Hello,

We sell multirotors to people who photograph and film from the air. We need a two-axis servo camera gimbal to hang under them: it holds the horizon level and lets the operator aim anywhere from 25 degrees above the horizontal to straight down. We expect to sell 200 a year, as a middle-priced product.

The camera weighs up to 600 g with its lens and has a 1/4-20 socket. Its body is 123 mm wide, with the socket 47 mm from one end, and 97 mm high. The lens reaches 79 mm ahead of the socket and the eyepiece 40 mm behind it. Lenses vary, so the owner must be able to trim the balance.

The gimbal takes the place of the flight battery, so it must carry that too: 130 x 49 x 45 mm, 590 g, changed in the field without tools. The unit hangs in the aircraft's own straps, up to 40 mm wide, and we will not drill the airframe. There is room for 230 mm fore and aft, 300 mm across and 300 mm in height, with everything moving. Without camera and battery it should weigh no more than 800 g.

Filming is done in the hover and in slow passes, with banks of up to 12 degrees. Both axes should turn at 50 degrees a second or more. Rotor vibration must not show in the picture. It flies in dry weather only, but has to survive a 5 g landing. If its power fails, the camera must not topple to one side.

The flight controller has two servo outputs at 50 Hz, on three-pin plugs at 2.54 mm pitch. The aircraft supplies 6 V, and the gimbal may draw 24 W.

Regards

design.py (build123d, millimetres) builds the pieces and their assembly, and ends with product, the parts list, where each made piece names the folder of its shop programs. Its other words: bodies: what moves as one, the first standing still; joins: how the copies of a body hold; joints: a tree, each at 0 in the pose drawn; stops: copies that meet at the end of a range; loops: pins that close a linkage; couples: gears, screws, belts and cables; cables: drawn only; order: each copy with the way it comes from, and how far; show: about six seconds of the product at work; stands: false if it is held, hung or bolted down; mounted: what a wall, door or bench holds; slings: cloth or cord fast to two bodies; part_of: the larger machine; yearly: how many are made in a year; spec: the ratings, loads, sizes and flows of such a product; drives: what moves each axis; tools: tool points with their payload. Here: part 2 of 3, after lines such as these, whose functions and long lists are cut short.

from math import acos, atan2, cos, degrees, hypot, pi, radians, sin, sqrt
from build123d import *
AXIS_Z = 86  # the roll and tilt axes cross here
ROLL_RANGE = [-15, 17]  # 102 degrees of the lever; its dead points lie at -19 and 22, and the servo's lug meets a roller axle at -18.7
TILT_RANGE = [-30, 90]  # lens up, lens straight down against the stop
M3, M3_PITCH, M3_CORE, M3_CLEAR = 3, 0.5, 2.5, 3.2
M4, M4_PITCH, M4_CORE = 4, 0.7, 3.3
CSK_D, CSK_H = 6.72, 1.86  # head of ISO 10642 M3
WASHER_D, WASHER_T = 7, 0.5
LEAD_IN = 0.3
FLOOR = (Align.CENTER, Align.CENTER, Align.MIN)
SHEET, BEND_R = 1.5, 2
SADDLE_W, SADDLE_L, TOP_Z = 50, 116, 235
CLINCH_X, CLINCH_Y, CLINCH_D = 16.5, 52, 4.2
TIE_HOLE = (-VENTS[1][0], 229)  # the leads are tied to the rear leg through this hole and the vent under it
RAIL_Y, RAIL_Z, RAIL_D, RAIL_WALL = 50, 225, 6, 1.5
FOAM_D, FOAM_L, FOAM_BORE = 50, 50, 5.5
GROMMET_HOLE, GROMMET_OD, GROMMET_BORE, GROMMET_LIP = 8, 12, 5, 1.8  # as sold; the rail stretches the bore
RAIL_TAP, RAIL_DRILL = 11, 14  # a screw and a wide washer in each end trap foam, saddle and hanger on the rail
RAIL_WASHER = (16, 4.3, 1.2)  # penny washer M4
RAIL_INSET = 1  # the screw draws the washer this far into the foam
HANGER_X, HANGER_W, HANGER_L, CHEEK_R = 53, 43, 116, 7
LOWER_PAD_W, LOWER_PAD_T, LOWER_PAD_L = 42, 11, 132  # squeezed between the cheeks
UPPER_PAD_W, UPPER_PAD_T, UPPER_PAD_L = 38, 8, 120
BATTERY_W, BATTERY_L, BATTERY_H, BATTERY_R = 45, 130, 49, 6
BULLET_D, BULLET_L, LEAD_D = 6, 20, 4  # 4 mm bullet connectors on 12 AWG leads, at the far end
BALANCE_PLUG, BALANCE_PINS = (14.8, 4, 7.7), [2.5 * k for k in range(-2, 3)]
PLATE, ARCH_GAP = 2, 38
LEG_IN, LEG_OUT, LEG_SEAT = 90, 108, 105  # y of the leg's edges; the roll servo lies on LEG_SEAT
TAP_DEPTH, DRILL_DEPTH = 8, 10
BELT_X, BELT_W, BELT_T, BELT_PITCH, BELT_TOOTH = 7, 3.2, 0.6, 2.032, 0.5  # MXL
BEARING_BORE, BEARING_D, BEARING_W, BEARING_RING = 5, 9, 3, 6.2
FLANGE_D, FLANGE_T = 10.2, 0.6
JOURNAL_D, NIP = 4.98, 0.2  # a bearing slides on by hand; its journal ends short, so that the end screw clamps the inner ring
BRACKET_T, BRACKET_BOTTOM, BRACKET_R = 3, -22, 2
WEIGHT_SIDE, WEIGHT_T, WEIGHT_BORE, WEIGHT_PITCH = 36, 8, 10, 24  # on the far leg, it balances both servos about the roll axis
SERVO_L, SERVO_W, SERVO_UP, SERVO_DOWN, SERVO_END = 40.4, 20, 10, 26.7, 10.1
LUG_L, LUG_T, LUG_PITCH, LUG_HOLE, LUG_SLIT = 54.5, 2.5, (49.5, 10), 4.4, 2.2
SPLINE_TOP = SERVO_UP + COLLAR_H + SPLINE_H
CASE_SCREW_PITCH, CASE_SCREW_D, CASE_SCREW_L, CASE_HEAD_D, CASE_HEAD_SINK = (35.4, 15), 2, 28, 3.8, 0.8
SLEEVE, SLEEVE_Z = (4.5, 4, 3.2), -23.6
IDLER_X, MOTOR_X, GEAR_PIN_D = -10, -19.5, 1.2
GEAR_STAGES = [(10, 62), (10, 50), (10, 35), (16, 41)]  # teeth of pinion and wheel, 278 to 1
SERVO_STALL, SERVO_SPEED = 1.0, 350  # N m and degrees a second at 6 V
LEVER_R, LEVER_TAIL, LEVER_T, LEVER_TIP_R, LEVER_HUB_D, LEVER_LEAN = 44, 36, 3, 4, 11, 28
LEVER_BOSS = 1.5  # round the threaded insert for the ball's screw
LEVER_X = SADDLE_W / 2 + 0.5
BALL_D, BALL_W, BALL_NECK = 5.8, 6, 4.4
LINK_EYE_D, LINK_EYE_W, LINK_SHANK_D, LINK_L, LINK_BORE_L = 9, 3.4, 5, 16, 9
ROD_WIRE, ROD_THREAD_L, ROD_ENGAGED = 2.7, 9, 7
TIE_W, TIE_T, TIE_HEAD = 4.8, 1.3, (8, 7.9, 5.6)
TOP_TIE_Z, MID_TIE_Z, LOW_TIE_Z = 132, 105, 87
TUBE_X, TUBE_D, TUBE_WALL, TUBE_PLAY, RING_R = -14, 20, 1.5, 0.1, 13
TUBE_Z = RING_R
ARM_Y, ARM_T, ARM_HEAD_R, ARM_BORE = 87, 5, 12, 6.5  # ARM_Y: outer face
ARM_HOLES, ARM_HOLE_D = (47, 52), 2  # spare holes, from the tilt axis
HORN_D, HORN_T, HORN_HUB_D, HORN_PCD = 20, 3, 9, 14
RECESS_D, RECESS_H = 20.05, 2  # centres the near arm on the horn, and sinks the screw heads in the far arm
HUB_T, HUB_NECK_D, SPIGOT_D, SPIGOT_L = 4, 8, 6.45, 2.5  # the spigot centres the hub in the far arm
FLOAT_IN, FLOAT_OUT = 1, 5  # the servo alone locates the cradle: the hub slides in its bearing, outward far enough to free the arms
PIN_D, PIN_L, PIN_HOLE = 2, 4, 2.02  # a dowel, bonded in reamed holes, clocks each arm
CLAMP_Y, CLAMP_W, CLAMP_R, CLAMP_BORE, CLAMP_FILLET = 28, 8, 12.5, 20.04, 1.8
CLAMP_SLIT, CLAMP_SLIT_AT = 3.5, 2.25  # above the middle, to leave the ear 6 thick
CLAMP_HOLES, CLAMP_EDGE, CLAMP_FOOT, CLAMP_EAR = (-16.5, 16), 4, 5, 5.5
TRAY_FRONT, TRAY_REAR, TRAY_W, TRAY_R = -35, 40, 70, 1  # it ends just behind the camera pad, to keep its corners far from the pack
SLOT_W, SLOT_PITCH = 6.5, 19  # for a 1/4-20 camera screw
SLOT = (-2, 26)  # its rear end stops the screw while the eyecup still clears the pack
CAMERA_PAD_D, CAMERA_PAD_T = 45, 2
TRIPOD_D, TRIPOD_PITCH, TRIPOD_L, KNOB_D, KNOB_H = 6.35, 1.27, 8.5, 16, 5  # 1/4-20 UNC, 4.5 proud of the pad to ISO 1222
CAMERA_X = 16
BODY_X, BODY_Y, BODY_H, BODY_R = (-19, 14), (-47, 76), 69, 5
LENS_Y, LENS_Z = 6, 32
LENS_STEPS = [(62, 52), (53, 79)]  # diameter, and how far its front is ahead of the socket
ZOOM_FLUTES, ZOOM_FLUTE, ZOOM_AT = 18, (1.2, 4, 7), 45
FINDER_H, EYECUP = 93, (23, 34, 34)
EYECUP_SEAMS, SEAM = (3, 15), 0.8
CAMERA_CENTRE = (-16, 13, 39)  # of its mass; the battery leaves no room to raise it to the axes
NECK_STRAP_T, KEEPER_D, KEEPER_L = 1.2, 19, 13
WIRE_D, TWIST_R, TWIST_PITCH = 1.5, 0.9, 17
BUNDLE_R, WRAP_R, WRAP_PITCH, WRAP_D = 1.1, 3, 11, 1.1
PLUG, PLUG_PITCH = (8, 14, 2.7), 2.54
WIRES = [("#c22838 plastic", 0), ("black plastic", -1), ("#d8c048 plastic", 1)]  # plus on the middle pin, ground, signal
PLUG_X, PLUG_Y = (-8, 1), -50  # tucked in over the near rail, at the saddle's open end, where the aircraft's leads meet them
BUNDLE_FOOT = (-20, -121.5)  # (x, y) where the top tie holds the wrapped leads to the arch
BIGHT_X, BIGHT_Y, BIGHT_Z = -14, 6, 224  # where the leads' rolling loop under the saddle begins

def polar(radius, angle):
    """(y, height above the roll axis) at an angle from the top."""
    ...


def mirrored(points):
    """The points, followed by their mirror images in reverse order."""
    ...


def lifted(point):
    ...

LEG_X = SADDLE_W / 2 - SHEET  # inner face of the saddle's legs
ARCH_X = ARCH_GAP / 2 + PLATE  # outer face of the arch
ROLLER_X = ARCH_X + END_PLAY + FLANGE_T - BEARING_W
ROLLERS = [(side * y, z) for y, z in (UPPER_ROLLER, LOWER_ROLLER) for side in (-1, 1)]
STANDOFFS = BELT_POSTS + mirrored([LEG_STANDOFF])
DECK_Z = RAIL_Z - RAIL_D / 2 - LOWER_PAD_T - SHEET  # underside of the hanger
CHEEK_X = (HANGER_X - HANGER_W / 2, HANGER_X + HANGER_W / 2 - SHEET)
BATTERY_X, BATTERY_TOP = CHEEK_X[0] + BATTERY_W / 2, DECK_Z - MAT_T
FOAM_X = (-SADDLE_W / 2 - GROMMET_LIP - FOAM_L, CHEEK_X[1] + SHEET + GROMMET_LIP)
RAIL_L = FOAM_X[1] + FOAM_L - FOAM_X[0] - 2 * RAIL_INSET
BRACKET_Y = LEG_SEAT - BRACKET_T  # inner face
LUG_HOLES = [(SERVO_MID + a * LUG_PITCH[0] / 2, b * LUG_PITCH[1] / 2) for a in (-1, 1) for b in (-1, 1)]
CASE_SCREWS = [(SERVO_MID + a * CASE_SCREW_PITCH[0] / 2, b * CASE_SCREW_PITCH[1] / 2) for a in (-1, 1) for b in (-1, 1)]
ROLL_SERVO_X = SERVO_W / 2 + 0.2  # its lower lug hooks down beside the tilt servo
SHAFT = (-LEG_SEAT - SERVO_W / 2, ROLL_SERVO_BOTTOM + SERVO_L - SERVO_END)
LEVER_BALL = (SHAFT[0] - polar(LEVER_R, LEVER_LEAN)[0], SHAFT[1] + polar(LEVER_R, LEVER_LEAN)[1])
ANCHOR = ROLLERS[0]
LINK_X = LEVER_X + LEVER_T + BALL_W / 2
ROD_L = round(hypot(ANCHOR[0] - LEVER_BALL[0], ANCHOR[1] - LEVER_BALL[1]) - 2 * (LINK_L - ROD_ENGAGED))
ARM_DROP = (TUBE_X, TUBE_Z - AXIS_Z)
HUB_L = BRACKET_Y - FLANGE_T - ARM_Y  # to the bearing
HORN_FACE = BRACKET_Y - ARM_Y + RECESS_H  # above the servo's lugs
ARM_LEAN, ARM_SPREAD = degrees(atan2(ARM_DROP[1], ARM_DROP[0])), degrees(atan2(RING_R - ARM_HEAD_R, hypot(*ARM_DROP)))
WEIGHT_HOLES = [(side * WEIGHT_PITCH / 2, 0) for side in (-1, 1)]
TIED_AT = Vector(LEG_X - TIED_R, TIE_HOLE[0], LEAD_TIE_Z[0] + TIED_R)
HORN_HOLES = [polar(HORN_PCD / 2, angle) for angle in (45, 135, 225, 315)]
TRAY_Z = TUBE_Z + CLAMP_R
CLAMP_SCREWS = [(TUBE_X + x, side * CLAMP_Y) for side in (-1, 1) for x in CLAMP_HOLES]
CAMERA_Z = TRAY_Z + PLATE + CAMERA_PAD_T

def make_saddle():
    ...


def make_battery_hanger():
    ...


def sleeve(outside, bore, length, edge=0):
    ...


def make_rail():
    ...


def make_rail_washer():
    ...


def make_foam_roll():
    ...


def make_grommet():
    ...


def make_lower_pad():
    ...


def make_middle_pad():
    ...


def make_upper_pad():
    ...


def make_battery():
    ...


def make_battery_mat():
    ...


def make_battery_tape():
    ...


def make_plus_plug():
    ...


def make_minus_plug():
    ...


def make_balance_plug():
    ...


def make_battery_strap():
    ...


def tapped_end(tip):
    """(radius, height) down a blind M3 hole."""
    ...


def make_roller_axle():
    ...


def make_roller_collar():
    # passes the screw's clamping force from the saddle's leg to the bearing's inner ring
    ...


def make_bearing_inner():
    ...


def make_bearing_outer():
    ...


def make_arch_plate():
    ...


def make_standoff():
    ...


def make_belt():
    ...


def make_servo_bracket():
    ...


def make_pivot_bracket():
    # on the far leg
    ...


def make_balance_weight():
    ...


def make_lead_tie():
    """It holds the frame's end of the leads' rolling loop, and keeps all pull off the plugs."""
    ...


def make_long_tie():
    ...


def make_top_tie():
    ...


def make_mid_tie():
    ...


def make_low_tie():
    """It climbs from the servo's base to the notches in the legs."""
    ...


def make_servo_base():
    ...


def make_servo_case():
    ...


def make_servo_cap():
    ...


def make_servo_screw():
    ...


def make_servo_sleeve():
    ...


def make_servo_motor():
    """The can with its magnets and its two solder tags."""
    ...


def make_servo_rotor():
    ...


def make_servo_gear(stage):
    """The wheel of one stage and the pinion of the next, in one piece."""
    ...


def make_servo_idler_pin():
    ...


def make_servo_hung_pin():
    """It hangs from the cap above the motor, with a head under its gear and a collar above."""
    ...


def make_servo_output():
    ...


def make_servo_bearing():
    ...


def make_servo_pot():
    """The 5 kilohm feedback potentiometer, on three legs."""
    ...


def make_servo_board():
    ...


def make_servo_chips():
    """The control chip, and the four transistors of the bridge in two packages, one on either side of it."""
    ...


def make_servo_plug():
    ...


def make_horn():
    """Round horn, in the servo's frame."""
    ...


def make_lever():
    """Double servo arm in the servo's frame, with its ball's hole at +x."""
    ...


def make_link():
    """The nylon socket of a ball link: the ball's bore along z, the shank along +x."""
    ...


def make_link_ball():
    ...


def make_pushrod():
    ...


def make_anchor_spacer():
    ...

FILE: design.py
# ---------------------------------------------------------------- cradle

def make_tilt_arm():
    with BuildPart() as arm:
        with BuildSketch():
            Circle(ARM_HEAD_R)
            with Locations(ARM_DROP):
                Circle(RING_R)
            flanks = [Vector(1, 0).rotate(Axis.Z, ARM_LEAN + way * (90 + ARM_SPREAD)) for way in (-1, 1)]
            Polygon(flanks[0] * ARM_HEAD_R, Vector(ARM_DROP) + flanks[0] * RING_R, Vector(ARM_DROP) + flanks[1] * RING_R, flanks[1] * ARM_HEAD_R, align=None)
            Circle(ARM_BORE / 2, mode=Mode.SUBTRACT)
            with Locations(*HORN_HOLES):
                Circle(M3_CLEAR / 2, mode=Mode.SUBTRACT)
            with Locations(*[Vector(r, 0).rotate(Axis.Z, ARM_LEAN) for r in ARM_HOLES]):
                Circle(ARM_HOLE_D / 2, mode=Mode.SUBTRACT)
            with Locations(ARM_DROP):
                Circle((TUBE_D + TUBE_PLAY) / 2, mode=Mode.SUBTRACT)
        extrude(amount=ARM_T, dir=(0, 0, 1))
        with Locations((0, 0, ARM_T)):
            Hole(RECESS_D / 2, RECESS_H)
        chamfer(arm.edges().group_by(Axis.Z)[-1].filter_by(lambda e: e.is_closed and e.radius > ARM_BORE), LEAD_IN)
        with Locations(Plane.YX):
            CounterSinkHole(ARM_BORE / 2, ARM_BORE / 2 + LEAD_IN, counter_sink_angle=90)
        with Locations(Plane((ARM_DROP[0] - RING_R - 1, ARM_DROP[1], ARM_T / 2), z_dir=(1, 0, 0))):
            Cylinder(PIN_HOLE / 2, RING_R, align=FLOOR, mode=Mode.SUBTRACT)
    return arm.part


def make_cross_tube():
    with BuildPart() as tube:
        Cylinder(TUBE_D / 2, 2 * ARM_Y)
        chamfer(tube.edges().filter_by(GeomType.CIRCLE), LEAD_IN)
        Hole(TUBE_D / 2 - TUBE_WALL)
        with Locations(*[Plane((0, 0, way * (ARM_Y - ARM_T / 2)), z_dir=(-1, 0, 0)) for way in (-1, 1)]):
            Cylinder(PIN_HOLE / 2, TUBE_D, align=FLOOR, mode=Mode.SUBTRACT)
    return tube.part


HUB_SHOULDER, HUB_TIP = HUB_L - FLOAT_OUT, HUB_L + BEARING_W + FLOAT_IN
HUB_BACK = [(SPIGOT_D / 2 - LEAD_IN, -SPIGOT_L), (SPIGOT_D / 2, LEAD_IN - SPIGOT_L), (SPIGOT_D / 2, 0), (HORN_D / 2 - LEAD_IN, 0), (HORN_D / 2, LEAD_IN)]
HUB_SIDE = [(HORN_D / 2, HUB_T - LEAD_IN), (HORN_D / 2 - LEAD_IN, HUB_T), (HUB_NECK_D / 2, HUB_T), (HUB_NECK_D / 2, HUB_SHOULDER - 1),
            (BEARING_RING / 2, HUB_SHOULDER), (JOURNAL_D / 2, HUB_SHOULDER), (JOURNAL_D / 2, HUB_TIP - LEAD_IN), (JOURNAL_D / 2 - LEAD_IN, HUB_TIP)]


def make_pivot_hub():
    # the far end of the tilt axis
    with BuildPart() as hub:
        with BuildSketch(Plane.XZ):
            Polygon((0, -SPIGOT_L), *HUB_BACK, *HUB_SIDE, *tapped_end(HUB_TIP), align=None)
        revolve(axis=Axis.Z)
        with Locations(*HORN_HOLES):
            Hole(M3 / 2)
    return hub.part


def clamp_outline():
    front, rear = CLAMP_HOLES[0] - CLAMP_EDGE, CLAMP_HOLES[1] + CLAMP_EDGE
    with BuildSketch() as side:
        Circle(CLAMP_R - 0.1)
        Polygon((front, CLAMP_R), (front, CLAMP_R - CLAMP_FOOT), (0, CLAMP_R - CLAMP_FOOT),
                (0, -CLAMP_EAR), (rear, -CLAMP_EAR), (rear, CLAMP_R), align=None)
        fillet(side.vertices(), CLAMP_FILLET)
    return side.sketch


def make_tube_clamp():
    """A slit collar about the tube's axis: the tray lies on +y, and the screw at +x draws the slit shut."""
    with BuildPart() as clamp:
        with BuildSketch():
            add(clamp_outline())
            Circle(CLAMP_BORE / 2, mode=Mode.SUBTRACT)
            with Locations((0, CLAMP_SLIT_AT)):
                Rectangle(2 * CLAMP_R, CLAMP_SLIT, align=(Align.MIN, Align.CENTER), mode=Mode.SUBTRACT)
        extrude(amount=CLAMP_W / 2, both=True)
        with Locations(*[Plane((x, 0, 0), z_dir=(0, 1, 0)) for x in CLAMP_HOLES]):
            Hole(M3_CLEAR / 2)
    return clamp.part


def make_tray():
    with BuildPart() as tray:
        with BuildSketch():
            with Locations(((TRAY_FRONT + TRAY_REAR) / 2, 0)):
                RectangleRounded(TRAY_REAR - TRAY_FRONT, TRAY_W, TRAY_R)
            with Locations(*[(sum(SLOT) / 2, k * SLOT_PITCH) for k in (-1, 0, 1)]):
                SlotOverall(SLOT[1] - SLOT[0], SLOT_W, mode=Mode.SUBTRACT)
            with Locations(*CLAMP_SCREWS):
                Circle(M3_CLEAR / 2, mode=Mode.SUBTRACT)
        extrude(amount=PLATE)
    return tray.part


def make_camera_pad():
    return sleeve(CAMERA_PAD_D, SLOT_W, CAMERA_PAD_T)


def make_camera_screw():
    with BuildPart() as screw:
        Cylinder(KNOB_D / 2, KNOB_H, align=FLOOR)
        with PolarLocations(KNOB_D / 2, 24):
            Cylinder(0.5, KNOB_H, align=FLOOR, mode=Mode.SUBTRACT)
        with Locations((0, 0, KNOB_H)):
            Box(KNOB_D - 4, 1.8, 3, mode=Mode.SUBTRACT)  # coin slot
        with Locations((0, 0, -TRIPOD_L)):
            Cylinder(TRIPOD_D / 2, TRIPOD_L, align=FLOOR)
    return screw.part


# ---------------------------------------------------------------- payload

LENS_PLANE = Plane((0, LENS_Y, LENS_Z), x_dir=(0, 1, 0), z_dir=(-1, 0, 0))
LUGS = [(1, BODY_Y[0] - 1, BODY_H - 4), (10, BODY_Y[1] - 8, BODY_H + 1)]


def make_camera():
    (front, back), (near, far) = BODY_X, BODY_Y
    with BuildPart() as camera:
        with Locations(((front + back) / 2, (near + far) / 2, 0)):
            Box(back - front, far - near, BODY_H, align=FLOOR)
        fillet(camera.edges(), BODY_R)
        with BuildPart() as grip:
            with Locations((front - 5, far - 15, 0)):
                Box(30, 28, BODY_H - 6, align=FLOOR)
            fillet(grip.edges(), 2 * BODY_R - 1)
        with BuildPart() as screen:  # on its hinge at the near side
            with Locations((back, near + 50, 27)):
                Box(7, 80, 44)
            fillet(screen.edges(), 2)
            with Locations((back + 3.5, near + 53, 27)):
                Box(0.8, 62, 36, mode=Mode.SUBTRACT)
        for z, x, long, wide in ((BODY_H - 6, -5, 46, 52), (BODY_H + 10, -6, 52, 42), (FINDER_H, -3, 42, 28)):  # finder and flash
            with BuildSketch(Plane.XY.offset(z)):
                with Locations((x, LENS_Y)):
                    RectangleRounded(long, wide, BODY_R + 1)
        loft()
        with Locations((6, LENS_Y, FINDER_H - 1)):  # accessory shoe, ISO 518
            Box(19, 21, 5, align=FLOOR)
            with Locations((1, 0, 1.5)):
                Box(19, 18.6, 2, align=FLOOR, mode=Mode.SUBTRACT)
                Box(19, 12.5, 4, align=FLOOR, mode=Mode.SUBTRACT)
        with BuildPart() as eyecup:
            with BuildSketch(Plane.YZ.offset(back + 3)):
                with Locations((LENS_Y, FINDER_H - EYECUP[2] / 2)):
                    RectangleRounded(*EYECUP[1:], 2 * BODY_R)
            extrude(amount=EYECUP[0])
            fillet(eyecup.edges().group_by(Axis.X)[-1], 2)
            with Locations((back + 3 + EYECUP[0], LENS_Y, FINDER_H - EYECUP[2] / 2)):
                Box(8, 20, 15, mode=Mode.SUBTRACT)
            with BuildSketch(*[Plane.YZ.offset(back + 3 + x) for x in EYECUP_SEAMS]):  # seams of the eyepiece and its rubber cup
                with Locations((LENS_Y, FINDER_H - EYECUP[2] / 2)):
                    Rectangle(2 * EYECUP[1], 2 * EYECUP[2])
                    RectangleRounded(EYECUP[1] - 2 * SEAM, EYECUP[2] - 2 * SEAM, 2 * BODY_R - SEAM, mode=Mode.SUBTRACT)
            extrude(amount=SEAM, mode=Mode.SUBTRACT)
        with Locations((-1, near + 11, BODY_H - 1), (-3, far - 30, BODY_H - 1)):  # dials
            Cylinder(8, 6, align=FLOOR)
            Cylinder(5.5, 7.5, align=FLOOR)
        with Locations((front - 10, far - 15, BODY_H - 7)):  # shutter button
            Cylinder(4, 3, align=FLOOR)
        with Locations((-2, near, 28)):  # door over the sockets
            Box(14, 2 * SEAM, 32, mode=Mode.SUBTRACT)
            Box(14 - 2 * SEAM, 2 * SEAM, 32 - 2 * SEAM)
        with Locations(*LUGS):
            Box(4, 8, 8)
        start = -front - 1
        for d, end in LENS_STEPS:
            with BuildSketch(LENS_PLANE.offset(start)):
                Circle(d / 2)
            extrude(amount=end - start)
            start = end
        with Locations(LENS_PLANE.offset(ZOOM_AT)):
            with PolarLocations(LENS_STEPS[0][0] / 2, ZOOM_FLUTES):
                Box(*ZOOM_FLUTE, mode=Mode.SUBTRACT)
        add(make_lens_ring(), mode=Mode.SUBTRACT)
        with Locations(LENS_PLANE.offset(start)):
            Hole(LENS_STEPS[1][0] / 2 - 4, 3)
        Hole(TRIPOD_D / 2, TRIPOD_L - 2)
    return camera.part


def make_lens_ring():
    with BuildPart() as ring:
        with BuildSketch(LENS_PLANE.offset(LENS_STEPS[0][1])):
            Circle(LENS_STEPS[0][0] / 2 - 1)
            Circle(LENS_STEPS[1][0] / 2 - 1, mode=Mode.SUBTRACT)
        extrude(amount=1.5)
    return ring.part


def make_lens_glass():
    with BuildPart() as glass:
        with BuildSketch(LENS_PLANE.offset(LENS_STEPS[1][1] - 3)):
            Circle(LENS_STEPS[1][0] / 2 - 4)
        extrude(amount=1)
    return glass.part


def ribbon(stations, steps=3):
    """Webbing through stations (point, the way its face looks, width)."""
    path = Spline(*[point for point, _, _ in stations])
    marks = [path.param_at_point(point) for point, _, _ in stations[1:-1]]
    with BuildPart() as band:
        for (a, face_a, wide_a), (b, face_b, wide_b), u0, u1 in zip(stations, stations[1:], [0, *marks], [*marks, 1]):
            for k in range(steps + (u1 == 1)):
                share = k / steps
                u, face = u0 + (u1 - u0) * share, Vector(face_a) * (1 - share) + Vector(face_b) * share
                with BuildSketch(Plane(path @ u, x_dir=face.cross(path % u), z_dir=path % u)):
                    Rectangle(wide_a + (wide_b - wide_a) * share, NECK_STRAP_T)
        loft(ruled=True)
    return band.part


OUT, BACK, UP = (0, -1, 0), (0, 1, 0), (0, 0, 1)
KEEPER_AT, KEEPER_WAY = Vector(62, -22, 121), Vector(0.75, 0.5, 0.45).normalized()
ON_FOAM = FOAM_D / 2 + NECK_STRAP_T / 2
LUG_STRAP = [((CAMERA_X + 3, BODY_Y[0] - 4, CAMERA_Z + BODY_H - 3), OUT, 9), ((35, -51, 101), OUT, 10), ((48, -45, 107), OUT, 10),
             (KEEPER_AT - KEEPER_WAY * 9, OUT, 9), (KEEPER_AT, OUT, 9)]
NECK_STRAP = [(KEEPER_AT, OUT, 9), (KEEPER_AT + KEEPER_WAY * 9, OUT, 9), ((79, -7, 136), OUT, 9), ((85, 5, 156), OUT, 10), ((87, 15, 187), OUT, 11),
              *[((84, RAIL_Y + polar(ON_FOAM, angle)[0], RAIL_Z + polar(ON_FOAM, angle)[1]), (0, *polar(1, angle)), 14)
                for angle in (-90, -60, -30, 0, 30, 60, 90)],
              ((91, 82, 173), BACK, 20), ((103, 86, 134), BACK, 21), ((119, 88, 96), BACK, 21), ((130, 90, 62), BACK, 15), ((125, 92, 37), BACK, 12),
              ((103, 94, 29), BACK, 15), ((77, 94, 39), BACK, 16), ((62, 92, 61), BACK, 14), ((60, 86, 88), BACK, 10), ((46, 76, 102), BACK, 9),
              ((CAMERA_X + LUGS[1][0] + 2, LUGS[1][1], CAMERA_Z + LUGS[1][2] + 4), BACK, 8)]
STRAP_TAIL = [(KEEPER_AT + KEEPER_WAY * 4 + Vector(0, -1.6, 0), OUT, 7), ((80, -14, 131), OUT, 8), ((89, -6, 146), OUT, 7), ((92, 4, 163), OUT, 5),
              ((90, 14.4, 186), OUT, 5)]
KNOT = [((71, -48), (14, 18, 9)), ((78, -20), (13, 20, 11)), ((90, 2), (13, 18, 11))]  # (x, angle on the roll), size


def make_lug_strap():
    with BuildPart() as strap:
        add(ribbon(LUG_STRAP))
        with Locations(Plane(LUG_STRAP[2][0], x_dir=Vector(LUG_STRAP[3][0]) - Vector(LUG_STRAP[1][0]), z_dir=(0.5, -1, 0.05))):  # slider
            Box(11, 14, 4)
        with Locations(Plane(LUG_STRAP[3][0], x_dir=KEEPER_WAY, z_dir=KEEPER_WAY.cross(Vector(UP)))):  # the buckle behind it
            with Locations((-1.5, -4, 0)):
                Box(4, 20, 7)
    return strap.part


def make_neck_strap():
    with BuildPart() as strap:
        add(ribbon(NECK_STRAP))
        add(ribbon(STRAP_TAIL))
        for (x, angle), size in KNOT:
            y, z = polar(FOAM_D / 2 + size[2] / 2 + 0.2, angle)
            with BuildPart() as turn:
                with Locations(Pos(x, RAIL_Y + y, RAIL_Z + z) * Rot(-angle, 0, 0)):
                    Box(*size)
                fillet(turn.edges(), size[2] / 3)
    return strap.part


def make_keeper():
    with BuildPart() as keeper:
        with Locations(Plane(KEEPER_AT, z_dir=KEEPER_WAY)):
            Cylinder(KEEPER_D / 2, KEEPER_L)
            fillet(keeper.edges().filter_by(GeomType.CIRCLE), 3.5)
            Hole(4.6)
    return keeper.part


# ---------------------------------------------------------------- standard parts

def hex_socket(across, top, depth):
    with BuildSketch(Plane.XY.offset(top - depth)) as socket:
        RegularPolygon(across / 2, 6, major_radius=False)
    return socket.sketch


BUTTON_HEADS = {M3: (5.7, 1.65, 2), M4: (7.6, 2.2, 2.5)}  # ISO 7380: across, high, key


def make_button_screw(length, d=M3):
    head, high, key = BUTTON_HEADS[d]
    crown, rim = (0.6 * key, high), (head / 2, 0.15 * high)
    with BuildPart() as screw:
        with BuildSketch(Plane.XZ):
            with BuildLine():
                Polyline(crown, (0, high), (0, -length), (d / 2, -length), (d / 2, 0), (head / 2, 0), rim)
                RadiusArc(rim, crown, -d)
            make_face()
        revolve(axis=Axis.Z)
        extrude(hex_socket(key, high, 0.4 * d), amount=0.4 * d, mode=Mode.SUBTRACT)
    return screw.part


def make_sunk_screw(length):
    with BuildPart() as screw:
        with BuildSketch(Plane.XZ):
            Polygon((0, 0), (0, -length), (M3 / 2, -length), (M3 / 2, -CSK_H), (CSK_D / 2, 0), align=None)
        revolve(axis=Axis.Z)
        extrude(hex_socket(2, 0, 1.2), amount=1.2, mode=Mode.SUBTRACT)
    return screw.part


def make_lock_nut():
    with BuildPart() as nut:
        with BuildSketch():
            RegularPolygon(5.5 / 2, 6, major_radius=False)
        extrude(amount=2.4)
        Cylinder(5.2 / 2, 4, align=FLOOR)
        fillet(nut.edges().sort_by(Axis.Z)[-1], 0.6)
        Hole(M3 / 2)
    return nut.part


def make_clinch_nut():
    with BuildPart() as nut:
        Cylinder(6.3 / 2, 1.5, align=FLOOR)
        with Locations((0, 0, -0.9)):
            Cylinder(CLINCH_D / 2, 0.9, align=FLOOR)
        Hole(M3 / 2)
    return nut.part


def make_washer():
    return sleeve(WASHER_D, M3_CLEAR, WASHER_T)


def make_dowel():
    with BuildPart() as pin:
        Cylinder(PIN_D / 2, PIN_L, align=FLOOR)
        chamfer(pin.edges().filter_by(GeomType.CIRCLE), 0.2)
    return pin.part


# ---------------------------------------------------------------- places

def at(point, way, x_dir=None):
    """A place with its z axis along way."""
    return Plane(point, x_dir=x_dir, z_dir=way).location


def across(x, spot, way=1):
    """A place on a fore-and-aft line through (y, z)."""
    return at((x, *spot), (way, 0, 0), (0, 1, 0))


TILT_SERVO = at((0, -BRACKET_Y, AXIS_Z), (0, 1, 0), (0, 0, -1))
ROLL_SERVO = at((ROLL_SERVO_X, *SHAFT), (1, 0, 0), (0, 0, 1))
SERVOS = [TILT_SERVO, ROLL_SERVO]
ROD_WAY = Vector(0, ANCHOR[0] - LEVER_BALL[0], ANCHOR[1] - LEVER_BALL[1]).normalized()
CAMERA = Pos(CAMERA_X, 0, CAMERA_Z)
BATTERY = Pos(BATTERY_X, 0, BATTERY_TOP - BATTERY_H / 2)
PIVOT_BEARING = at((0, BRACKET_Y - FLANGE_T + BEARING_W, AXIS_Z), (0, -1, 0))
ROLLER_BEARINGS = [across(way * ROLLER_X, spot, way) for spot in ROLLERS for way in (-1, 1)]
GROMMETS = [across(x, (side * RAIL_Y, RAIL_Z)) for x in (-SADDLE_W / 2, LEG_X, *CHEEK_X) for side in (-1, 1)]
RAIL_ENDS = [across(x, (side * RAIL_Y, RAIL_Z), way) for x, way in ((FOAM_X[0] + RAIL_INSET, -1), (FOAM_X[1] + FOAM_L - RAIL_INSET, 1)) for side in (-1, 1)]
FAR_FACE = at((0, LEG_SEAT, AXIS_Z), (0, 1, 0), (1, 0, 0))
ARM_SEATS = [(ARM_T - ARM_Y, 1), (ARM_Y - ARM_T + RECESS_H, -1)]  # y of the screw heads, and the way they look
PLUGS = [Vector(x, PLUG_Y, TOP_Z - SHEET - PLUG[2] / 2) for x in PLUG_X]
CLAMP_SEATS = [at((x, y, z), (0, 0, -1), (0, 1, 0)) for (x, y), z in zip(CLAMP_SCREWS, [TRAY_Z - CLAMP_FOOT, TUBE_Z - CLAMP_EAR] * 2)]
BULLETS = [Vector(BATTERY_X + x, BATTERY_L / 2 + LEAD_D * 3.5, BATTERY_TOP - BATTERY_H + 4) for x in (-14, -6)]
BALANCE = Vector(BATTERY_X + 9, BATTERY_L / 2 + 8, BATTERY_TOP - BATTERY_H / 2)

if __name__ == "__main__":
    grommet, foam_roll, rail, clinch_nut = make_grommet(), make_foam_roll(), make_rail(), make_clinch_nut()
    axle, collar, inner, outer = make_roller_axle(), make_roller_collar(), make_bearing_inner(), make_bearing_outer()
    arch_plate, standoff, tilt_arm = make_arch_plate(), make_standoff(), make_tilt_arm()
    screw, short_screw, clamp_screw = make_button_screw(8), make_button_screw(6), make_button_screw(25)
    sunk_screw, nut, washer, dowel = make_sunk_screw(12), make_lock_nut(), make_washer(), make_dowel()
    link, link_ball, plug = make_link(), make_link_ball(), make_servo_plug()
    rail_washer, rail_screw = make_rail_washer(), make_button_screw(10, M4)
    tube_clamp, case_screw, long_screw = make_tube_clamp(), make_servo_screw(), make_button_screw(12)

    def in_servos(part, x=0):
        return [servo * Pos(x, 0, 0) * part for servo in SERVOS]

    assembly = Compound(children=[
        Location() * make_saddle(),  # Saddle-1
        *[at((a * CLINCH_X, b * CLINCH_Y, TOP_Z - SHEET), (0, 0, -1)) * clinch_nut for a in (-1, 1) for b in (-1, 1)],  # Clinch nut
        *[place * grommet for place in GROMMETS],  # Grommet
        *[across(FOAM_X[0] + RAIL_INSET, (side * RAIL_Y, RAIL_Z)) * rail for side in (-1, 1)],  # Rail
        *[across(x, (side * RAIL_Y, RAIL_Z)) * foam_roll for x in FOAM_X for side in (-1, 1)],  # Foam roll
        *[end * rail_washer for end in RAIL_ENDS],  # Rail washer
        *[end * Pos(0, 0, RAIL_WASHER[2]) * rail_screw for end in RAIL_ENDS],  # Rail screw
        Pos(HANGER_X, 0, DECK_Z) * make_battery_hanger(),  # Battery hanger-1
        Pos(HANGER_X, 0, DECK_Z + SHEET + LOWER_PAD_T / 2) * make_lower_pad(),  # Lower pad-1
        Pos(HANGER_X, 0, RAIL_Z) * make_middle_pad(),  # Middle pad-1
        Pos(HANGER_X, 0, RAIL_Z + (RAIL_D + UPPER_PAD_T) / 2) * make_upper_pad(),  # Upper pad-1
        BATTERY * make_battery(),  # Battery-1
        Pos(BATTERY_X, 0, BATTERY_TOP) * make_battery_mat(),  # Battery mat-1
        BATTERY * make_battery_tape(),  # Battery tape-1
        Pos(BULLETS[0]) * make_plus_plug(),  # Plus plug-1
        Pos(BULLETS[1]) * make_minus_plug(),  # Minus plug-1
        Pos(BALANCE) * make_balance_plug(),  # Balance plug-1
        Location() * make_battery_strap(),  # Battery strap-1
        *[Pos(spot) * Rot(0, 0, 180) * plug for spot in PLUGS],  # Servo plug
        Pos(0, TIE_HOLE[0], 0) * make_lead_tie(),  # Lead tie-1
        *[across(0, spot) * axle for spot in ROLLERS],  # Roller axle
        *[place * inner for place in [*ROLLER_BEARINGS, PIVOT_BEARING]],  # Bearing inner ring
        *[place * outer for place in [*ROLLER_BEARINGS, PIVOT_BEARING]],  # Bearing outer ring
        *[place * Pos(0, 0, BEARING_W) * collar for place in ROLLER_BEARINGS],  # Roller collar
        *[across(way * SADDLE_W / 2, spot, way) * screw for spot in ROLLERS for way in (-1, 1) if (spot, way) != (ANCHOR, 1)],  # Roller screw
        *[across(x, (0, AXIS_Z)) * arch_plate for x in (-ARCH_X, ARCH_GAP / 2)],  # Arch plate
        *[across(0, lifted(spot)) * standoff for spot in STANDOFFS],  # Standoff
        *[across(way * ARCH_X, lifted(spot), way) * screw for way in (-1, 1) for spot in STANDOFFS],  # Arch screw
        across(BELT_X, (0, AXIS_Z)) * make_belt(),  # Belt-1
        at((0, -BRACKET_Y, AXIS_Z), (0, -1, 0), (1, 0, 0)) * make_servo_bracket(),  # Servo bracket-1
        at((0, LEG_SEAT, AXIS_Z), (0, -1, 0), (1, 0, 0)) * make_pivot_bracket(),  # Pivot bracket-1
        FAR_FACE * make_balance_weight(),  # Balance weight-1
        *[FAR_FACE * at((x, y, -BRACKET_T), (0, 0, -1)) * screw for x, y in WEIGHT_HOLES],  # Weight screw
        *in_servos(make_servo_case()),  # Servo case
        *in_servos(make_servo_base()),  # Servo base
        *in_servos(make_servo_cap()),  # Servo cap
        *[servo * at((x, y, CASE_HEAD_SINK - SERVO_DOWN), (0, 0, -1)) * case_screw for servo in SERVOS for x, y in CASE_SCREWS],  # Servo case screw
        *in_servos(make_servo_sleeve()),  # Servo lead sleeve
        *in_servos(make_servo_motor()),  # Servo motor
        *in_servos(make_servo_rotor(), MOTOR_X),  # Servo rotor
        *in_servos(make_servo_gear(0), IDLER_X),  # Servo first gear
        *in_servos(make_servo_gear(1), MOTOR_X),  # Servo second gear
        *in_servos(make_servo_gear(2), IDLER_X),  # Servo third gear
        *in_servos(make_servo_output()),  # Servo output
        *in_servos(make_servo_idler_pin()),  # Servo idler pin
        *in_servos(make_servo_hung_pin()),  # Servo hung pin
        *in_servos(make_servo_bearing()),  # Servo bearing
        *in_servos(make_servo_pot()),  # Servo potentiometer
        *in_servos(make_servo_board()),  # Servo board
        *in_servos(make_servo_chips()),  # Servo chips
        *[TILT_SERVO * at((x, y, -BRACKET_T), (0, 0, -1)) * sunk_screw for x, y in LUG_HOLES[:2]],  # Sunk lug screw
        *[TILT_SERVO * at((x, y, -BRACKET_T), (0, 0, -1)) * long_screw for x, y in LUG_HOLES[2:]],  # Lug screw
        *[TILT_SERVO * Pos(x, y, LUG_T) * washer for x, y in LUG_HOLES],  # Lug washer
        *[TILT_SERVO * Pos(x, y, LUG_T + WASHER_T) * Rot(0, 0, 90) * nut for x, y in LUG_HOLES],  # Lug nut
        Location() * make_long_tie(),  # Long tie-1
        Pos(0, 0, TOP_TIE_Z) * make_top_tie(),  # Top tie-1
        Pos(0, 0, MID_TIE_Z) * make_mid_tie(),  # Middle tie-1
        Pos(0, 0, LOW_TIE_Z) * make_low_tie(),  # Low tie-1
        ROLL_SERVO * Rot(0, 0, LEVER_LEAN) * make_lever(),  # Lever-1
        across(LEVER_X + LEVER_T / 2, SHAFT) * short_screw,  # Spline screw-1
        TILT_SERVO * Pos(0, 0, HORN_FACE) * short_screw,  # Spline screw-2

        across(LINK_X + BALL_W / 2, LEVER_BALL) * long_screw,  # Ball screw-1
        *[across(LINK_X, spot) * link_ball for spot in (LEVER_BALL, ANCHOR)],  # Link ball
        *[at((LINK_X, *spot), (1, 0, 0), ROD_WAY * way) * link for spot, way in ((LEVER_BALL, 1), (ANCHOR, -1))],  # Link socket
        at((Vector(LINK_X, *LEVER_BALL) + Vector(LINK_X, *ANCHOR)) / 2, ROD_WAY) * make_pushrod(),  # Pushrod-1
        across(SADDLE_W / 2, ANCHOR) * make_anchor_spacer(),  # Anchor spacer-1
        across(LINK_X + BALL_W / 2, ANCHOR) * make_button_screw(16),  # Anchor screw-1
        TILT_SERVO * make_horn(),  # Horn-1
        at((0, ARM_Y, AXIS_Z), (0, 1, 0), (1, 0, 0)) * make_pivot_hub(),  # Pivot hub-1
        at((0, ARM_Y + HUB_TIP, AXIS_Z), (0, 1, 0)) * washer,  # Pivot washer-1
        at((0, ARM_Y + HUB_TIP + WASHER_T, AXIS_Z), (0, 1, 0)) * short_screw,  # Pivot screw-1
        *[at((0, y, AXIS_Z), (0, -1, 0), (1, 0, 0)) * tilt_arm for y in (ARM_T - ARM_Y, ARM_Y)],  # Tilt arm
        *[at((x, y, AXIS_Z + z), (0, way, 0)) * short_screw for y, way in ARM_SEATS for x, z in HORN_HOLES],  # Arm screw
        at((TUBE_X, 0, TUBE_Z), (0, 1, 0), (1, 0, 0)) * make_cross_tube(),  # Cross tube-1
        *[across(TUBE_X - TUBE_D / 2 + TUBE_WALL, (side * (ARM_Y - ARM_T / 2), TUBE_Z), -1) * dowel for side in (-1, 1)],  # Dowel
        *[at((TUBE_X, side * CLAMP_Y, TUBE_Z), (0, -1, 0), (1, 0, 0)) * tube_clamp for side in (-1, 1)],  # Tube clamp
        *[Pos(x, y, TRAY_Z + PLATE) * long_screw for x, y in CLAMP_SCREWS[::2]],  # Tray screw
        *[Pos(x, y, TRAY_Z + PLATE) * clamp_screw for x, y in CLAMP_SCREWS[1::2]],  # Clamp screw
        *[seat * washer for seat in CLAMP_SEATS],  # Clamp washer
        *[seat * Pos(0, 0, WASHER_T) * nut for seat in CLAMP_SEATS],  # Clamp nut
        Pos(0, 0, TRAY_Z) * make_tray(),  # Tray-1
        Pos(CAMERA_X, 0, TRAY_Z + PLATE) * make_camera_pad(),  # Camera pad-1
        at((CAMERA_X, 0, TRAY_Z), (0, 0, -1)) * make_camera_screw(),  # Camera screw-1
        CAMERA * make_camera(),  # Camera-1
        CAMERA * make_lens_ring(),  # Lens ring-1
        CAMERA * make_lens_glass(),  # Lens glass-1
        Location() * make_lug_strap(),  # Lug strap-1
        Location() * make_keeper(),  # Strap keeper-1
        Location() * make_neck_strap(),  # Neck strap-1
    ])


# ---------------------------------------------------------------- product

def copies(piece, *numbers):
    return [f"{piece}-{n}" for n in numbers]


def upto(piece, last, first=1):
    return copies(piece, *range(first, last + 1))


def made(folder, material, finish, **more):
    return {"folder": folder, "material": material, "finish": finish, **more}


def bought(name, material, finish, grams, **more):
    return {"bought": name, "material": material, "finish": finish, "grams": grams, **more}


def m3(start, end, male=False):
    return {"male": male, "d": M3, "pitch": M3_PITCH, "from": list(start), "to": list(end)}


def tapped_ends(half):
    return [m3((0, 0, way * half), (0, 0, way * (half - TAP_DEPTH))) for way in (-1, 1)]


def put(names, way=None, travel=None, **more):
    step = {"put": [names] if isinstance(names, str) else names, **more}
    return {**step, "from": list(way), "travel": travel} if way else step


ALLOY, LAMINATE = "aluminium 6061-T6", "phenolic laminate"
BLACK, DARK, GOLD = "#1b1b1e plastic", "#303036 anodised aluminium", "#b8741a anodised aluminium"
SERVO = "hobby servo standard 55 g, metal gearbox, 6 V, 2 A, 1 N m"
BEARING = "flanged ball bearing MF95ZZ, 5 x 9 x 3"
BALL_LINK = "ball link M3, nylon socket, 5.8 steel ball"
PACK = "lithium polymer flight battery 4S, 14.8 V, 6 Ah, with bullet and balance plugs"
STILL_CAMERA = "system camera with lens and neck strap"
TIE = bought("cable tie 4.8 x 300, nylon, 220 N", "pa66", "#ececf0 plastic", 1.4, flexible=True)  # trimmed
SERVO_PARTS = {  # material, finish, grams: 55 g in all
    "Servo case": ("pa6, glass-filled", BLACK, 5), "Servo base": ("pa6, glass-filled", BLACK, 2), "Servo cap": ("pa6, glass-filled", BLACK, 5),
    "Servo lead sleeve": ("rubber", "black rubber", 0.2), "Servo motor": ("steel", "zinc steel", 14), "Servo rotor": ("copper", "copper", 8),
    "Servo first gear": ("pom", "white plastic", 0.5), "Servo second gear": ("brass", "brass", 2.5), "Servo third gear": ("brass", "brass", 3.3),
    "Servo output": ("brass", "brass", 6), "Servo idler pin": ("steel", "steel", 0.1), "Servo hung pin": ("steel", "steel", 0.2),
    "Servo bearing": ("bearing steel", "steel", 1), "Servo potentiometer": ("pbt", "dark grey plastic", 2),
    "Servo board": ("FR4", "green plastic", 2), "Servo chips": ("epoxy", "black plastic", 0.4),
}
FASTENERS = {  # screws into metal are set with threadlocker at 0.5 N m; the others have lock nuts
    "ISO7380 M3x6": ["Spline screw", "Pivot screw", "Arm screw"], "ISO7380 M3x8": ["Roller screw", "Arch screw", "Weight screw"],
    "ISO7380 M3x12": ["Lug screw", "Tray screw", "Ball screw"], "ISO7380 M3x16": ["Anchor screw"], "ISO7380 M4x10": ["Rail screw"],
    "ISO7380 M3x25": ["Clamp screw"], "ISO10642 M3x12": ["Sunk lug screw"], "ISO10511 M3": ["Lug nut", "Clamp nut"],
    "ISO7089 M3": ["Lug washer", "Clamp washer", "Pivot washer"], "ISO2338 2x4": ["Dowel"],
}
GEARS = ["Servo third gear", "Servo second gear", "Servo first gear", "Servo rotor"]  # from the output back to the motor
GEAR_X = [IDLER_X, MOTOR_X, IDLER_X, MOTOR_X]


def servo_copies(n):
    return [f"{piece}-{n}" for piece in SERVO_PARTS] + upto("Servo case screw", 4 * n, 4 * n - 3)


def gear_body(drive, gear):
    return f"{drive} {gear.removeprefix('Servo ')}"


def gear_joints(drive, place):
    return [{"name": gear_body(drive, gear), "type": "hinge", "on": "arch", "moves": gear_body(drive, gear),
             "at": list((place * Pos(x, 0, 0)).position), "axis": list(-place.z_axis.direction if drive == "tilt" else place.z_axis.direction)}
            for gear, x in zip(GEARS, GEAR_X)]


def gear_couples(drive, n):
    joints, gears = [drive, *[gear_body(drive, gear) for gear in GEARS]], ["Servo output", *GEARS]
    return [{"follows": joints[k + 1], "drive": joints[k], "ratio": -wheel / pinion, "between": [f"{gears[k + 1]}-{n}", f"{gears[k]}-{n}"], "unit": True}
            for k, (pinion, wheel) in enumerate(reversed(GEAR_STAGES))]


def roller_steps(n):
    """One axle with its two bearings and collars, which retaining compound makes one unit."""
    steps = [put(f"Roller axle-{n}")]
    for k, way in ((2 * n - 1, -1), (2 * n, 1)):
        steps += [put([f"Bearing inner ring-{k}", f"Bearing outer ring-{k}"], (way, 0, 0), 10), put(f"Roller collar-{k}", (way, 0, 0), 6)]
    return {"group": f"roller {n}", "steps": steps}


def strands(route, radius, pitch, phases, body):
    """Cables that wind round a route on one body, and leave both its ends straight."""
    path = Spline(*route)
    count = round(6 * path.length / pitch)
    side, lines = (path % 0).cross(Vector(1, 1, 0)).normalized(), [[] for _ in phases]
    for k in range(count + 1):
        centre, way = path @ (k / count), path % (k / count)
        side = (side - way * side.dot(way)).normalized()
        for line, phase in zip(lines, phases):
            out = side.rotate(Axis((0, 0, 0), way), phase + 60 * k)
            heading = (way + way.cross(out) * (2 * pi * radius / pitch) * (0 < k < count)).normalized()
            line.append([body, *[[round(c, 2) for c in v] for v in (centre + out * radius, heading)]])
    return lines


def servo_lead(servo, loop_points, side, plug):
    """From the servo round its loop, up the wrap on the arch, through the free bight, and back along the rear leg to its tie and plug."""
    mouth = [(servo * Pos(SERVO_END + SLEEVE[0] + k, 0, SLEEVE_Z)).position for k in (0, 2)]
    wrapped = [Vector(point) + Vector(side * BUNDLE_R, 0, 0) for point in BUNDLE]
    back = [Vector(TIED_AT.X - side * BUNDLE_R, y, TIED_AT.Z) for y in (BIGHT_Y, (BIGHT_Y + TIED_AT.Y) / 2, TIED_AT.Y + 2, TIED_AT.Y - 2)]
    tail = [back[-1] + Vector(-5, -7, 2), Vector(plug.X + 3, back[-1].Y - 13, plug.Z - 1)]
    on_arch = strands([*mouth, *loop_points, *wrapped], TWIST_R, TWIST_PITCH, (0, 120, 240), "arch")
    on_frame = strands([*back, *tail], TWIST_R, TWIST_PITCH, (0, 120, 240), "frame")
    return [{"d": WIRE_D, "finish": colour, "through": [*moving, *fixed, ["frame", list(plug + Vector(PLUG_PITCH * pin, PLUG[1] / 2, 0)), [0, -1, 0]]]}
            for (colour, pin), moving, fixed in zip(WIRES, on_arch, on_frame)]


def lever_and_rod(roll):
    """The anchor, the lever and the rod as vectors, seen from the arch at this roll."""
    anchor = Vector(0, ANCHOR[0], ANCHOR[1] - AXIS_Z).rotate(Axis.X, -roll)
    span = anchor - Vector(0, SHAFT[0], SHAFT[1] - AXIS_Z)
    rod_l = (Vector(ANCHOR) - Vector(LEVER_BALL)).length
    lever = span.normalized().rotate(Axis.X, degrees(acos((LEVER_R ** 2 + span.length ** 2 - rod_l ** 2) / (2 * LEVER_R * span.length)))) * LEVER_R
    return anchor, lever, span - lever


def pack_lead(d, finish, end):
    """From the far end of the pack, in a quarter turn, down into a plug."""
    start = Vector(end.X, BATTERY_L / 2, end.Z + end.Y - BATTERY_L / 2)
    return {"d": d, "finish": finish, "through": [["frame", list(start), [0, 1, 0]], ["frame", list(end), [0, 0, -1]]]}


def hanging_cord():
    """A sling under both rails, on which the unit hangs to be balanced."""
    under = [polar(GROMMET_OD / 2 + CORD_D / 2, angle) for angle in (-90, -135, -180)]
    half = [*CORD_BIGHT, *[(y - RAIL_Y, z + RAIL_Z) for y, z in under]]
    points = [Vector(CORD_X, y, z) for y, z in [(0, CORD_TOP), *mirrored(half), (0, CORD_TOP)]]
    ways = [(after - before).normalized() for before, after in zip([points[-2], *points], [*points[1:], points[1]])]
    return {"d": CORD_D, "finish": "#b4e62a fabric", "through": [["frame", *[[round(c, 2) for c in v] for v in pair]] for pair in zip(points, ways)]}


TILT_LOOP = [(-4, -126, 63), (-11, -128, 64), (-20, -130, 73), (-29, -131, 85), (-32, -130, 97), (-30, -127, 108), (-24, -123, 119)]
ROLL_LOOP = [(-16, -120, 168), (-22, -126, 168), (-30, -130, 161), (-38, -132, 150), (-42, -132, 135), (-41, -130, 121), (-35, -127, 114), (-27, -124, 118)]
# The wrap stands 139 from the roll axis, between roller axle and rail, and so passes both at any roll.
BUNDLE = [(*BUNDLE_FOOT, TOP_TIE_Z - TIE_W / 2), (-21, -119, 144), (-21, -116, 160), (-20, -109, 175), (-17, -99, 186), (-14, -86, 196), (-12, -70, 206),
          (-11, -55, 213), (-11, -40, 219), (-12, -22, 223), (BIGHT_X, BIGHT_Y - 6, BIGHT_Z), (BIGHT_X, BIGHT_Y, BIGHT_Z)]
CORD_X, CORD_D, CORD_TOP = SADDLE_W / 2 + 1.2, 2.2, 312
CORD_BIGHT = [(-26, 306), (-44, 282), (-52, 254)]

X, Y, Z, _X, _Y, _Z = (1, 0, 0), (0, 1, 0), (0, 0, 1), (-1, 0, 0), (0, -1, 0), (0, 0, -1)
# Turns of the lever to one of the arch: 2.7 near level, 6.3 at -15 and 3.6 at 17. The roll drive is rated by the least of them; its speed is
# that of a whole stroke (130 degrees a second at level, 56 and 96 at the ends).
LINKAGE = [lever_and_rod(roll) for roll in range(ROLL_RANGE[0], ROLL_RANGE[1] + 1)]
LINK_RATIO = min(anchor.cross(rod).X / lever.cross(rod).X for anchor, lever, rod in LINKAGE)
ROLL_STALL = 0.9 * LINK_RATIO * SERVO_STALL  # a tenth is lost in the ball links
ROLL_SPEED = SERVO_SPEED * (ROLL_RANGE[1] - ROLL_RANGE[0]) / LINKAGE[0][1].get_angle(LINKAGE[-1][1])
TIES = ["Long tie-1", "Top tie-1", "Middle tie-1", "Low tie-1"]
CAMERA_PARTS = ["Camera-1", "Lens ring-1", "Lens glass-1"]
PACK_PARTS = ["Battery-1", "Battery tape-1", "Plus plug-1", "Minus plug-1", "Balance plug-1"]

product = {
    "name": "Two-axis servo camera gimbal",
    "yearly": 200,
    "part_of": "multirotor",
    "stands": False,
    "mounted": upto("Foam roll", 4),  # the aircraft's own straps go round them
    "pieces": {
        "Saddle": made("saddle", "aluminium 5052-H32", "#26262b anodised aluminium"),
        "Battery hanger": made("battery_hanger", "aluminium 5052-H32", "#26262b anodised aluminium"),
        "Rail": made("rail", ALLOY, "#161618 anodised aluminium",
                     threads=[{"male": False, "d": M4, "pitch": M4_PITCH, "from": [0, 0, end], "to": [0, 0, abs(end - RAIL_TAP)]} for end in (0, RAIL_L)]),
        "Rail washer": bought("large or penny washer M4, 16 x 1.2, zinc steel", "mild steel", "zinc steel", 1.76),
        "Foam roll": made("foam_roll", "foam", "#dcebe2 foam"),
        "Lower pad": made("lower_pad", "foam", "#a9c4de foam"),
        "Middle pad": made("middle_pad", "foam", "#26262c foam"),
        "Upper pad": made("upper_pad", "foam", "#9cc6e2 foam"),
        "Battery mat": made("battery_mat", "fabric", "black fabric"),
        "Roller axle": made("roller_axle", ALLOY, GOLD, threads=tapped_ends(LEG_X - NIP)),
        "Roller collar": made("roller_collar", ALLOY, "aluminium"),
        "Arch plate": made("arch_plate", ALLOY, DARK),
        "Standoff": made("standoff", ALLOY, GOLD, threads=tapped_ends(ARCH_GAP / 2)),
        "Servo bracket": made("servo_bracket", ALLOY, DARK),
        "Pivot bracket": made("pivot_bracket", ALLOY, DARK),
        "Balance weight": made("balance_weight", "mild steel S235", "zinc steel", threads=[m3((x, y, 0), (x, y, WEIGHT_T)) for x, y in WEIGHT_HOLES]),
        "Pushrod": made("pushrod", "stainless steel 304", "blackened steel",
                        threads=[m3((0, 0, way * ROD_L / 2), (0, 0, way * (ROD_L / 2 - ROD_THREAD_L)), True) for way in (-1, 1)]),
        "Anchor spacer": made("anchor_spacer", ALLOY, "#161618 anodised aluminium"),
        "Pivot hub": made("pivot_hub", ALLOY, "aluminium"),
        "Tilt arm": made("tilt_arm", LAMINATE, BLACK),
        "Cross tube": made("cross_tube", ALLOY, "aluminium"),
        "Tube clamp": made("tube_clamp", ALLOY, "#161618 anodised aluminium"),
        "Tray": made("tray", ALLOY, "#a4a7ad anodised aluminium"),
        "Camera pad": made("camera_pad", "silicone", "#9db4d6 rubber"),
        **{piece: bought(SERVO, *look) for piece, look in SERVO_PARTS.items()},
        "Servo output": bought(SERVO, *SERVO_PARTS["Servo output"], threads=[m3((0, 0, SPLINE_TOP), (0, 0, SPLINE_TOP - 6))]),
        "Servo case screw": bought(SERVO, "steel", "nickel", 0.7),
        "Servo plug": bought("servo plug, 3 pins at 2.54 mm, keyed, 3 A", "pbt", "black plastic", 0.6),
        "Horn": bought("round servo horn 25T, 20 mm, four M3", "aluminium", "#1f6fb0 anodised aluminium", 2.4,
                       threads=[m3((x, y, HORN_FACE), (x, y, HORN_FACE - HORN_T)) for x, y in HORN_HOLES]),
        "Lever": bought("double servo arm 25T, 88 mm, with a brass M3 insert at 44", "pa6, glass-filled", "#26242a plastic", 4,
                        threads=[m3((LEVER_R, 0, LEVER_X - ROLL_SERVO_X + LEVER_T), (LEVER_R, 0, LEVER_X - ROLL_SERVO_X - LEVER_BOSS))]),
        "Link socket": bought(BALL_LINK, "pa6", BLACK, 0.4, threads=[m3((LINK_L, 0, 0), (LINK_L - LINK_BORE_L, 0, 0))]),
        "Link ball": bought(BALL_LINK, "steel", "nickel", 0.6),
        "Bearing inner ring": bought(BEARING, "bearing steel", "steel", 0.2),
        "Bearing outer ring": bought(BEARING, "bearing steel", "steel", 0.5),
        "Belt": bought("timing belt MXL, 3.2 wide, open, polyurethane", "TPU", "#9a5a22 rubber", 1, flexible=True),
        "Grommet": bought("rubber grommet for an 8 mm hole, 8 x 5, 1.5 mm panel", "rubber", "black rubber", 0.5, flexible=True),
        **{name.removesuffix("-1"): TIE for name in TIES},
        "Lead tie": bought("cable tie 2.5 x 100, nylon, 80 N", "pa66", BLACK, 0.2, flexible=True),
        "Battery": bought(PACK, "lithium polymer", "#1c46b4 plastic", 580),
        "Battery tape": bought(PACK, "pvc", "#1d1a1e plastic", 2),
        "Plus plug": bought(PACK, "brass", "#d8283c plastic", 3),
        "Minus plug": bought(PACK, "brass", "black plastic", 3),
        "Balance plug": bought(PACK, "pa66", "white plastic", 0.6),
        "Battery strap": bought("hook-and-loop strap 25 x 300", "fabric", "#e0364e fabric", 5, flexible=True),
        "Camera screw": bought("camera screw 1/4-20 x 8.5, knurled", "stainless steel", "stainless steel", 9,
                               threads=[{"male": True, "d": TRIPOD_D, "pitch": TRIPOD_PITCH, "from": [0, 0, 0], "to": [0, 0, -TRIPOD_L]}]),
        "Camera": bought(STILL_CAMERA, "PC", "#1a191d plastic", 480,
                         threads=[{"male": False, "d": TRIPOD_D, "pitch": TRIPOD_PITCH, "from": [0, 0, 0], "to": [0, 0, TRIPOD_L - 2]}]),
        "Lens ring": bought(STILL_CAMERA, "aluminium", "chrome", 3),
        "Lens glass": bought(STILL_CAMERA, "glass", "#141c2c plastic", 5),
        "Lug strap": bought(STILL_CAMERA, "fabric", "#2c2c32 fabric", 2),
        "Strap keeper": bought(STILL_CAMERA, "fabric", "#e23a5c fabric", 1),
        "Neck strap": bought("camera neck strap", "fabric", "#26262c fabric", 14, prop=True),
        "Clinch nut": {"bought": "CLINCH M3"},
        **{name: {"bought": standard, "finish": "stainless steel"} for standard, names in FASTENERS.items() for name in names},
    },
    "bodies": {
        "frame": ["Saddle-1"],
        "arch": [*upto("Arch plate", 2), *upto("Standoff", 7), *upto("Arch screw", 14), "Belt-1", "Servo bracket-1", "Pivot bracket-1",
                 "Balance weight-1", *upto("Weight screw", 2),
                 *[name for n in (1, 2) for name in servo_copies(n) if name[:-2] not in ("Servo output", *GEARS)],
                 *upto("Sunk lug screw", 2), *upto("Lug screw", 2), *upto("Lug washer", 4), *upto("Lug nut", 4), *TIES, "Bearing outer ring-9"],
        "lever": ["Servo output-2", "Lever-1", "Spline screw-1", "Ball screw-1", "Link ball-1"],
        "rod": ["Pushrod-1", *upto("Link socket", 2)],
        "cradle": ["Servo output-1", "Horn-1", "Spline screw-2", "Pivot hub-1", "Bearing inner ring-9", "Pivot washer-1", "Pivot screw-1",
                   *upto("Tilt arm", 2), *upto("Arm screw", 8), "Cross tube-1", *upto("Dowel", 2), *upto("Tube clamp", 2),
                   *upto("Tray screw", 2), *upto("Clamp screw", 2), *upto("Clamp washer", 4), *upto("Clamp nut", 4),
                   "Tray-1", "Camera pad-1", "Camera screw-1", *CAMERA_PARTS, "Lug strap-1", "Strap keeper-1"],
        **{f"roller {k}": [f"Bearing outer ring-{k}"] for k in range(1, 9)},
        **{gear_body(drive, gear): [f"{gear}-{n}"] for drive, n in (("tilt", 1), ("lever", 2)) for gear in GEARS},
    },
    "joins": [
        *[[name, "Saddle-1", "press"] for name in upto("Clinch nut", 4)],
        *[[f"Grommet-{k}", "Saddle-1" if k < 5 else "Battery hanger-1", "snap"] for k in range(1, 9)],
        *[[f"Grommet-{k}", f"Rail-{2 - k % 2}", "press"] for k in range(1, 9)],
        *[[f"Foam roll-{k}", f"Rail-{2 - k % 2}", "press"] for k in range(1, 5)],
        *[[name, "Battery hanger-1", "glue"] for name in ("Battery mat-1", "Lower pad-1")],  # self-adhesive
        ["Middle pad-1", "Lower pad-1", "glue"], ["Battery mat-1", "Battery-1", "glue"],  # self-adhesive; the mat parts between its hooks and loops
        ["Battery tape-1", "Battery-1", "glue"],
        *[["Battery strap-1", name, "tie"] for name in ("Battery-1", "Middle pad-1", "Upper pad-1")],
        *[[f"{piece}-{k}", f"Roller axle-{(k + 1) // 2}", "glue"] for piece in ("Bearing inner ring", "Roller collar") for k in range(1, 9)],
        ["Lead tie-1", "Saddle-1", "tie"],
        # Epoxy: it sets in the tabs' slots with the whole tilt axis in place, so that the brackets line up with the cradle
        *[[bracket, plate, "glue"] for bracket in ("Servo bracket-1", "Pivot bracket-1") for plate in upto("Arch plate", 2)],
        ["Bearing outer ring-9", "Pivot bracket-1", "glue"],
        *[[f"Tilt arm-{k}", name, "glue"] for k in (1, 2) for name in ("Cross tube-1", f"Dowel-{k}")],
        ["Long tie-1", "Servo case-2", "tie"], ["Long tie-1", "Servo bracket-1", "tie"],
        ["Top tie-1", "Servo cap-2", "tie"], ["Top tie-1", "Arch plate-2", "tie"],
        *[[tie, name, "tie"] for tie in TIES[2:] for name in ("Servo base-1", "Arch plate-2")],
        *[[name, "Cross tube-1", "clamp"] for name in upto("Tube clamp", 2)],
        *[["Belt-1", name, "press"] for name in copies("Standoff", 1, 5)],
    ],
    "joints": [
        {"name": "roll", "type": "hinge", "on": "frame", "moves": "arch", "at": [0, 0, AXIS_Z], "axis": X, "range": ROLL_RANGE},
        {"name": "tilt", "type": "hinge", "on": "arch", "moves": "cradle", "at": [0, 0, AXIS_Z], "axis": _Y, "range": TILT_RANGE},
        {"name": "lever", "type": "hinge", "on": "arch", "moves": "lever", "at": [LEVER_X, *SHAFT], "axis": X},
        {"name": "rod", "type": "hinge", "on": "lever", "moves": "rod", "at": [LINK_X, *LEVER_BALL], "axis": X},
        *[{"name": f"roller {k}", "type": "hinge", "on": "frame", "moves": f"roller {k}", "at": list(place.position), "axis": X}
          for k, place in enumerate(ROLLER_BEARINGS, 1)],
        *gear_joints("tilt", TILT_SERVO), *gear_joints("lever", ROLL_SERVO),
    ],
    "stops": [{"joint": "tilt", "at": TILT_RANGE[1], "between": ["Tilt arm-2", "Arch plate-2"]}],
    "loops": [{"between": ["rod", "frame"], "at": [LINK_X, *ANCHOR], "axis": X}],
    "couples": [*gear_couples("tilt", 1), *gear_couples("lever", 2)],
    "drives": [
        {"joint": "roll", "by": ["Servo case-2", "Servo output-2"], "rated": round(ROLL_STALL / 3, 1), "peak": round(ROLL_STALL, 1),
         "speed": round(ROLL_SPEED), "brake": False},
        {"joint": "tilt", "by": ["Servo case-1", "Servo output-1"], "rated": round(SERVO_STALL / 3, 2), "peak": SERVO_STALL,
         "speed": SERVO_SPEED, "brake": False},
    ],
    "tools": [{"on": "Tray-1", "at": list(CAMERA.position + Vector(CAMERA_CENTRE)), "payload_kg": 0.6}],
    "slings": [["Neck strap-1", "cradle", "frame"]],
    # Supply rails. 14.8 V: the pack, by its two leads and bullet connectors (one socket, one pin) to the aircraft; the balance plug goes to the charger.
    # A flight pack has no fuse or protection board: the aircraft watches its voltage, and the charger its cells.
    # 6 V, 5 A: the aircraft's current-limited regulator, by the red and black wires of each servo plug; a servo draws 2 A at stall,
    # a plug bears 3 A. Off the aircraft, as drawn, all plugs are open.
    # Signals: the flight controller's roll and tilt outputs, by the yellow wires, at 50 Hz; a servo turns 87 degrees a millisecond.
    # Tilt takes 0.81 to 2.19 ms. Roll follows a curve in the controller, which straightens the linkage:
    # 0.91, 1.18, 1.37, 1.53, 1.68, 1.84 and 2.09 ms give -15, -10, -5, 0, 5, 10 and 17 degrees.
    # Each servo's own board compares them with its potentiometer and drives its motor through a bridge of four transistors.
    # The gimbal has no board, brake, fan or stop button of its own: it is stopped by unplugging the pack.
    # The leads cross the roll joint in a rolling loop, which lies flat under the saddle: its arch end travels 41 one way and 36 the other,
    # its bight half as far. From the top tie on the arch to the lead tie on the saddle they are 260 long, and need 196 at most.
    "cables": [
        *[pack_lead(LEAD_D, colour, plug + Vector(0, 0, BULLET_L)) for colour, plug in zip(("#d8283c rubber", "black rubber"), BULLETS)],
        *[pack_lead(1.2, "black plastic" if x < max(BALANCE_PINS) else "#d8283c plastic", BALANCE + Vector(x, 0, BALANCE_PLUG[2] / 2)) for x in BALANCE_PINS],
        hanging_cord(),
        *servo_lead(TILT_SERVO, TILT_LOOP, 1, PLUGS[0]), *servo_lead(ROLL_SERVO, ROLL_LOOP, -1, PLUGS[1]),
        *[{"d": WRAP_D, "finish": "#d9d3e2 plastic", "through": line} for line in strands(BUNDLE, WRAP_R, WRAP_PITCH, (0, 35, 70, 105), "arch")],
    ],
    "order": [
        {"group": "far arm", "steps": [put("Tilt arm-2"), put("Pivot hub-1", Y, 10), put(upto("Arm screw", 8, 5), _Y, 12)]},
        {"group": "pivot", "steps": [
            put("Pivot bracket-1"), put("Balance weight-1", Y, 10), put(upto("Weight screw", 2), _Y, 12),
            put(["Bearing inner ring-9", "Bearing outer ring-9"], _Y, 10)]},
        # The tilt axis is stacked up from the servo, so that each of its screws lies open to a straight driver
        {"group": "tilt axis", "steps": [
            put("Servo bracket-1"), put(servo_copies(1), Y, 45), put([*upto("Sunk lug screw", 2), *upto("Lug screw", 2)], _Y, 35),
            put(upto("Lug washer", 4), Y, 15), put(upto("Lug nut", 4), Y, 15), put("Horn-1", Y, 10), put("Spline screw-2", Y, 10),
            put("Tilt arm-1", Y, 10), put(upto("Arm screw", 4), Y, 12), put("Cross tube-1", Y, 10), put("Dowel-1", _X, 8),
            put("Tube clamp-1", Y, 125), put("Tube clamp-2", Y, 70), put("Tray-1", Z, 10), put([*upto("Tray screw", 2), *upto("Clamp screw", 2)], Z, 35),
            put(upto("Clamp washer", 4), _Z, 22), put(upto("Clamp nut", 4), _Z, 22), put("@far arm", Y, 10), put("Dowel-2", _X, 8),
            put("@pivot", Y, 10), put("Pivot washer-1", Y, 12), put("Pivot screw-1", Y, 18)]},
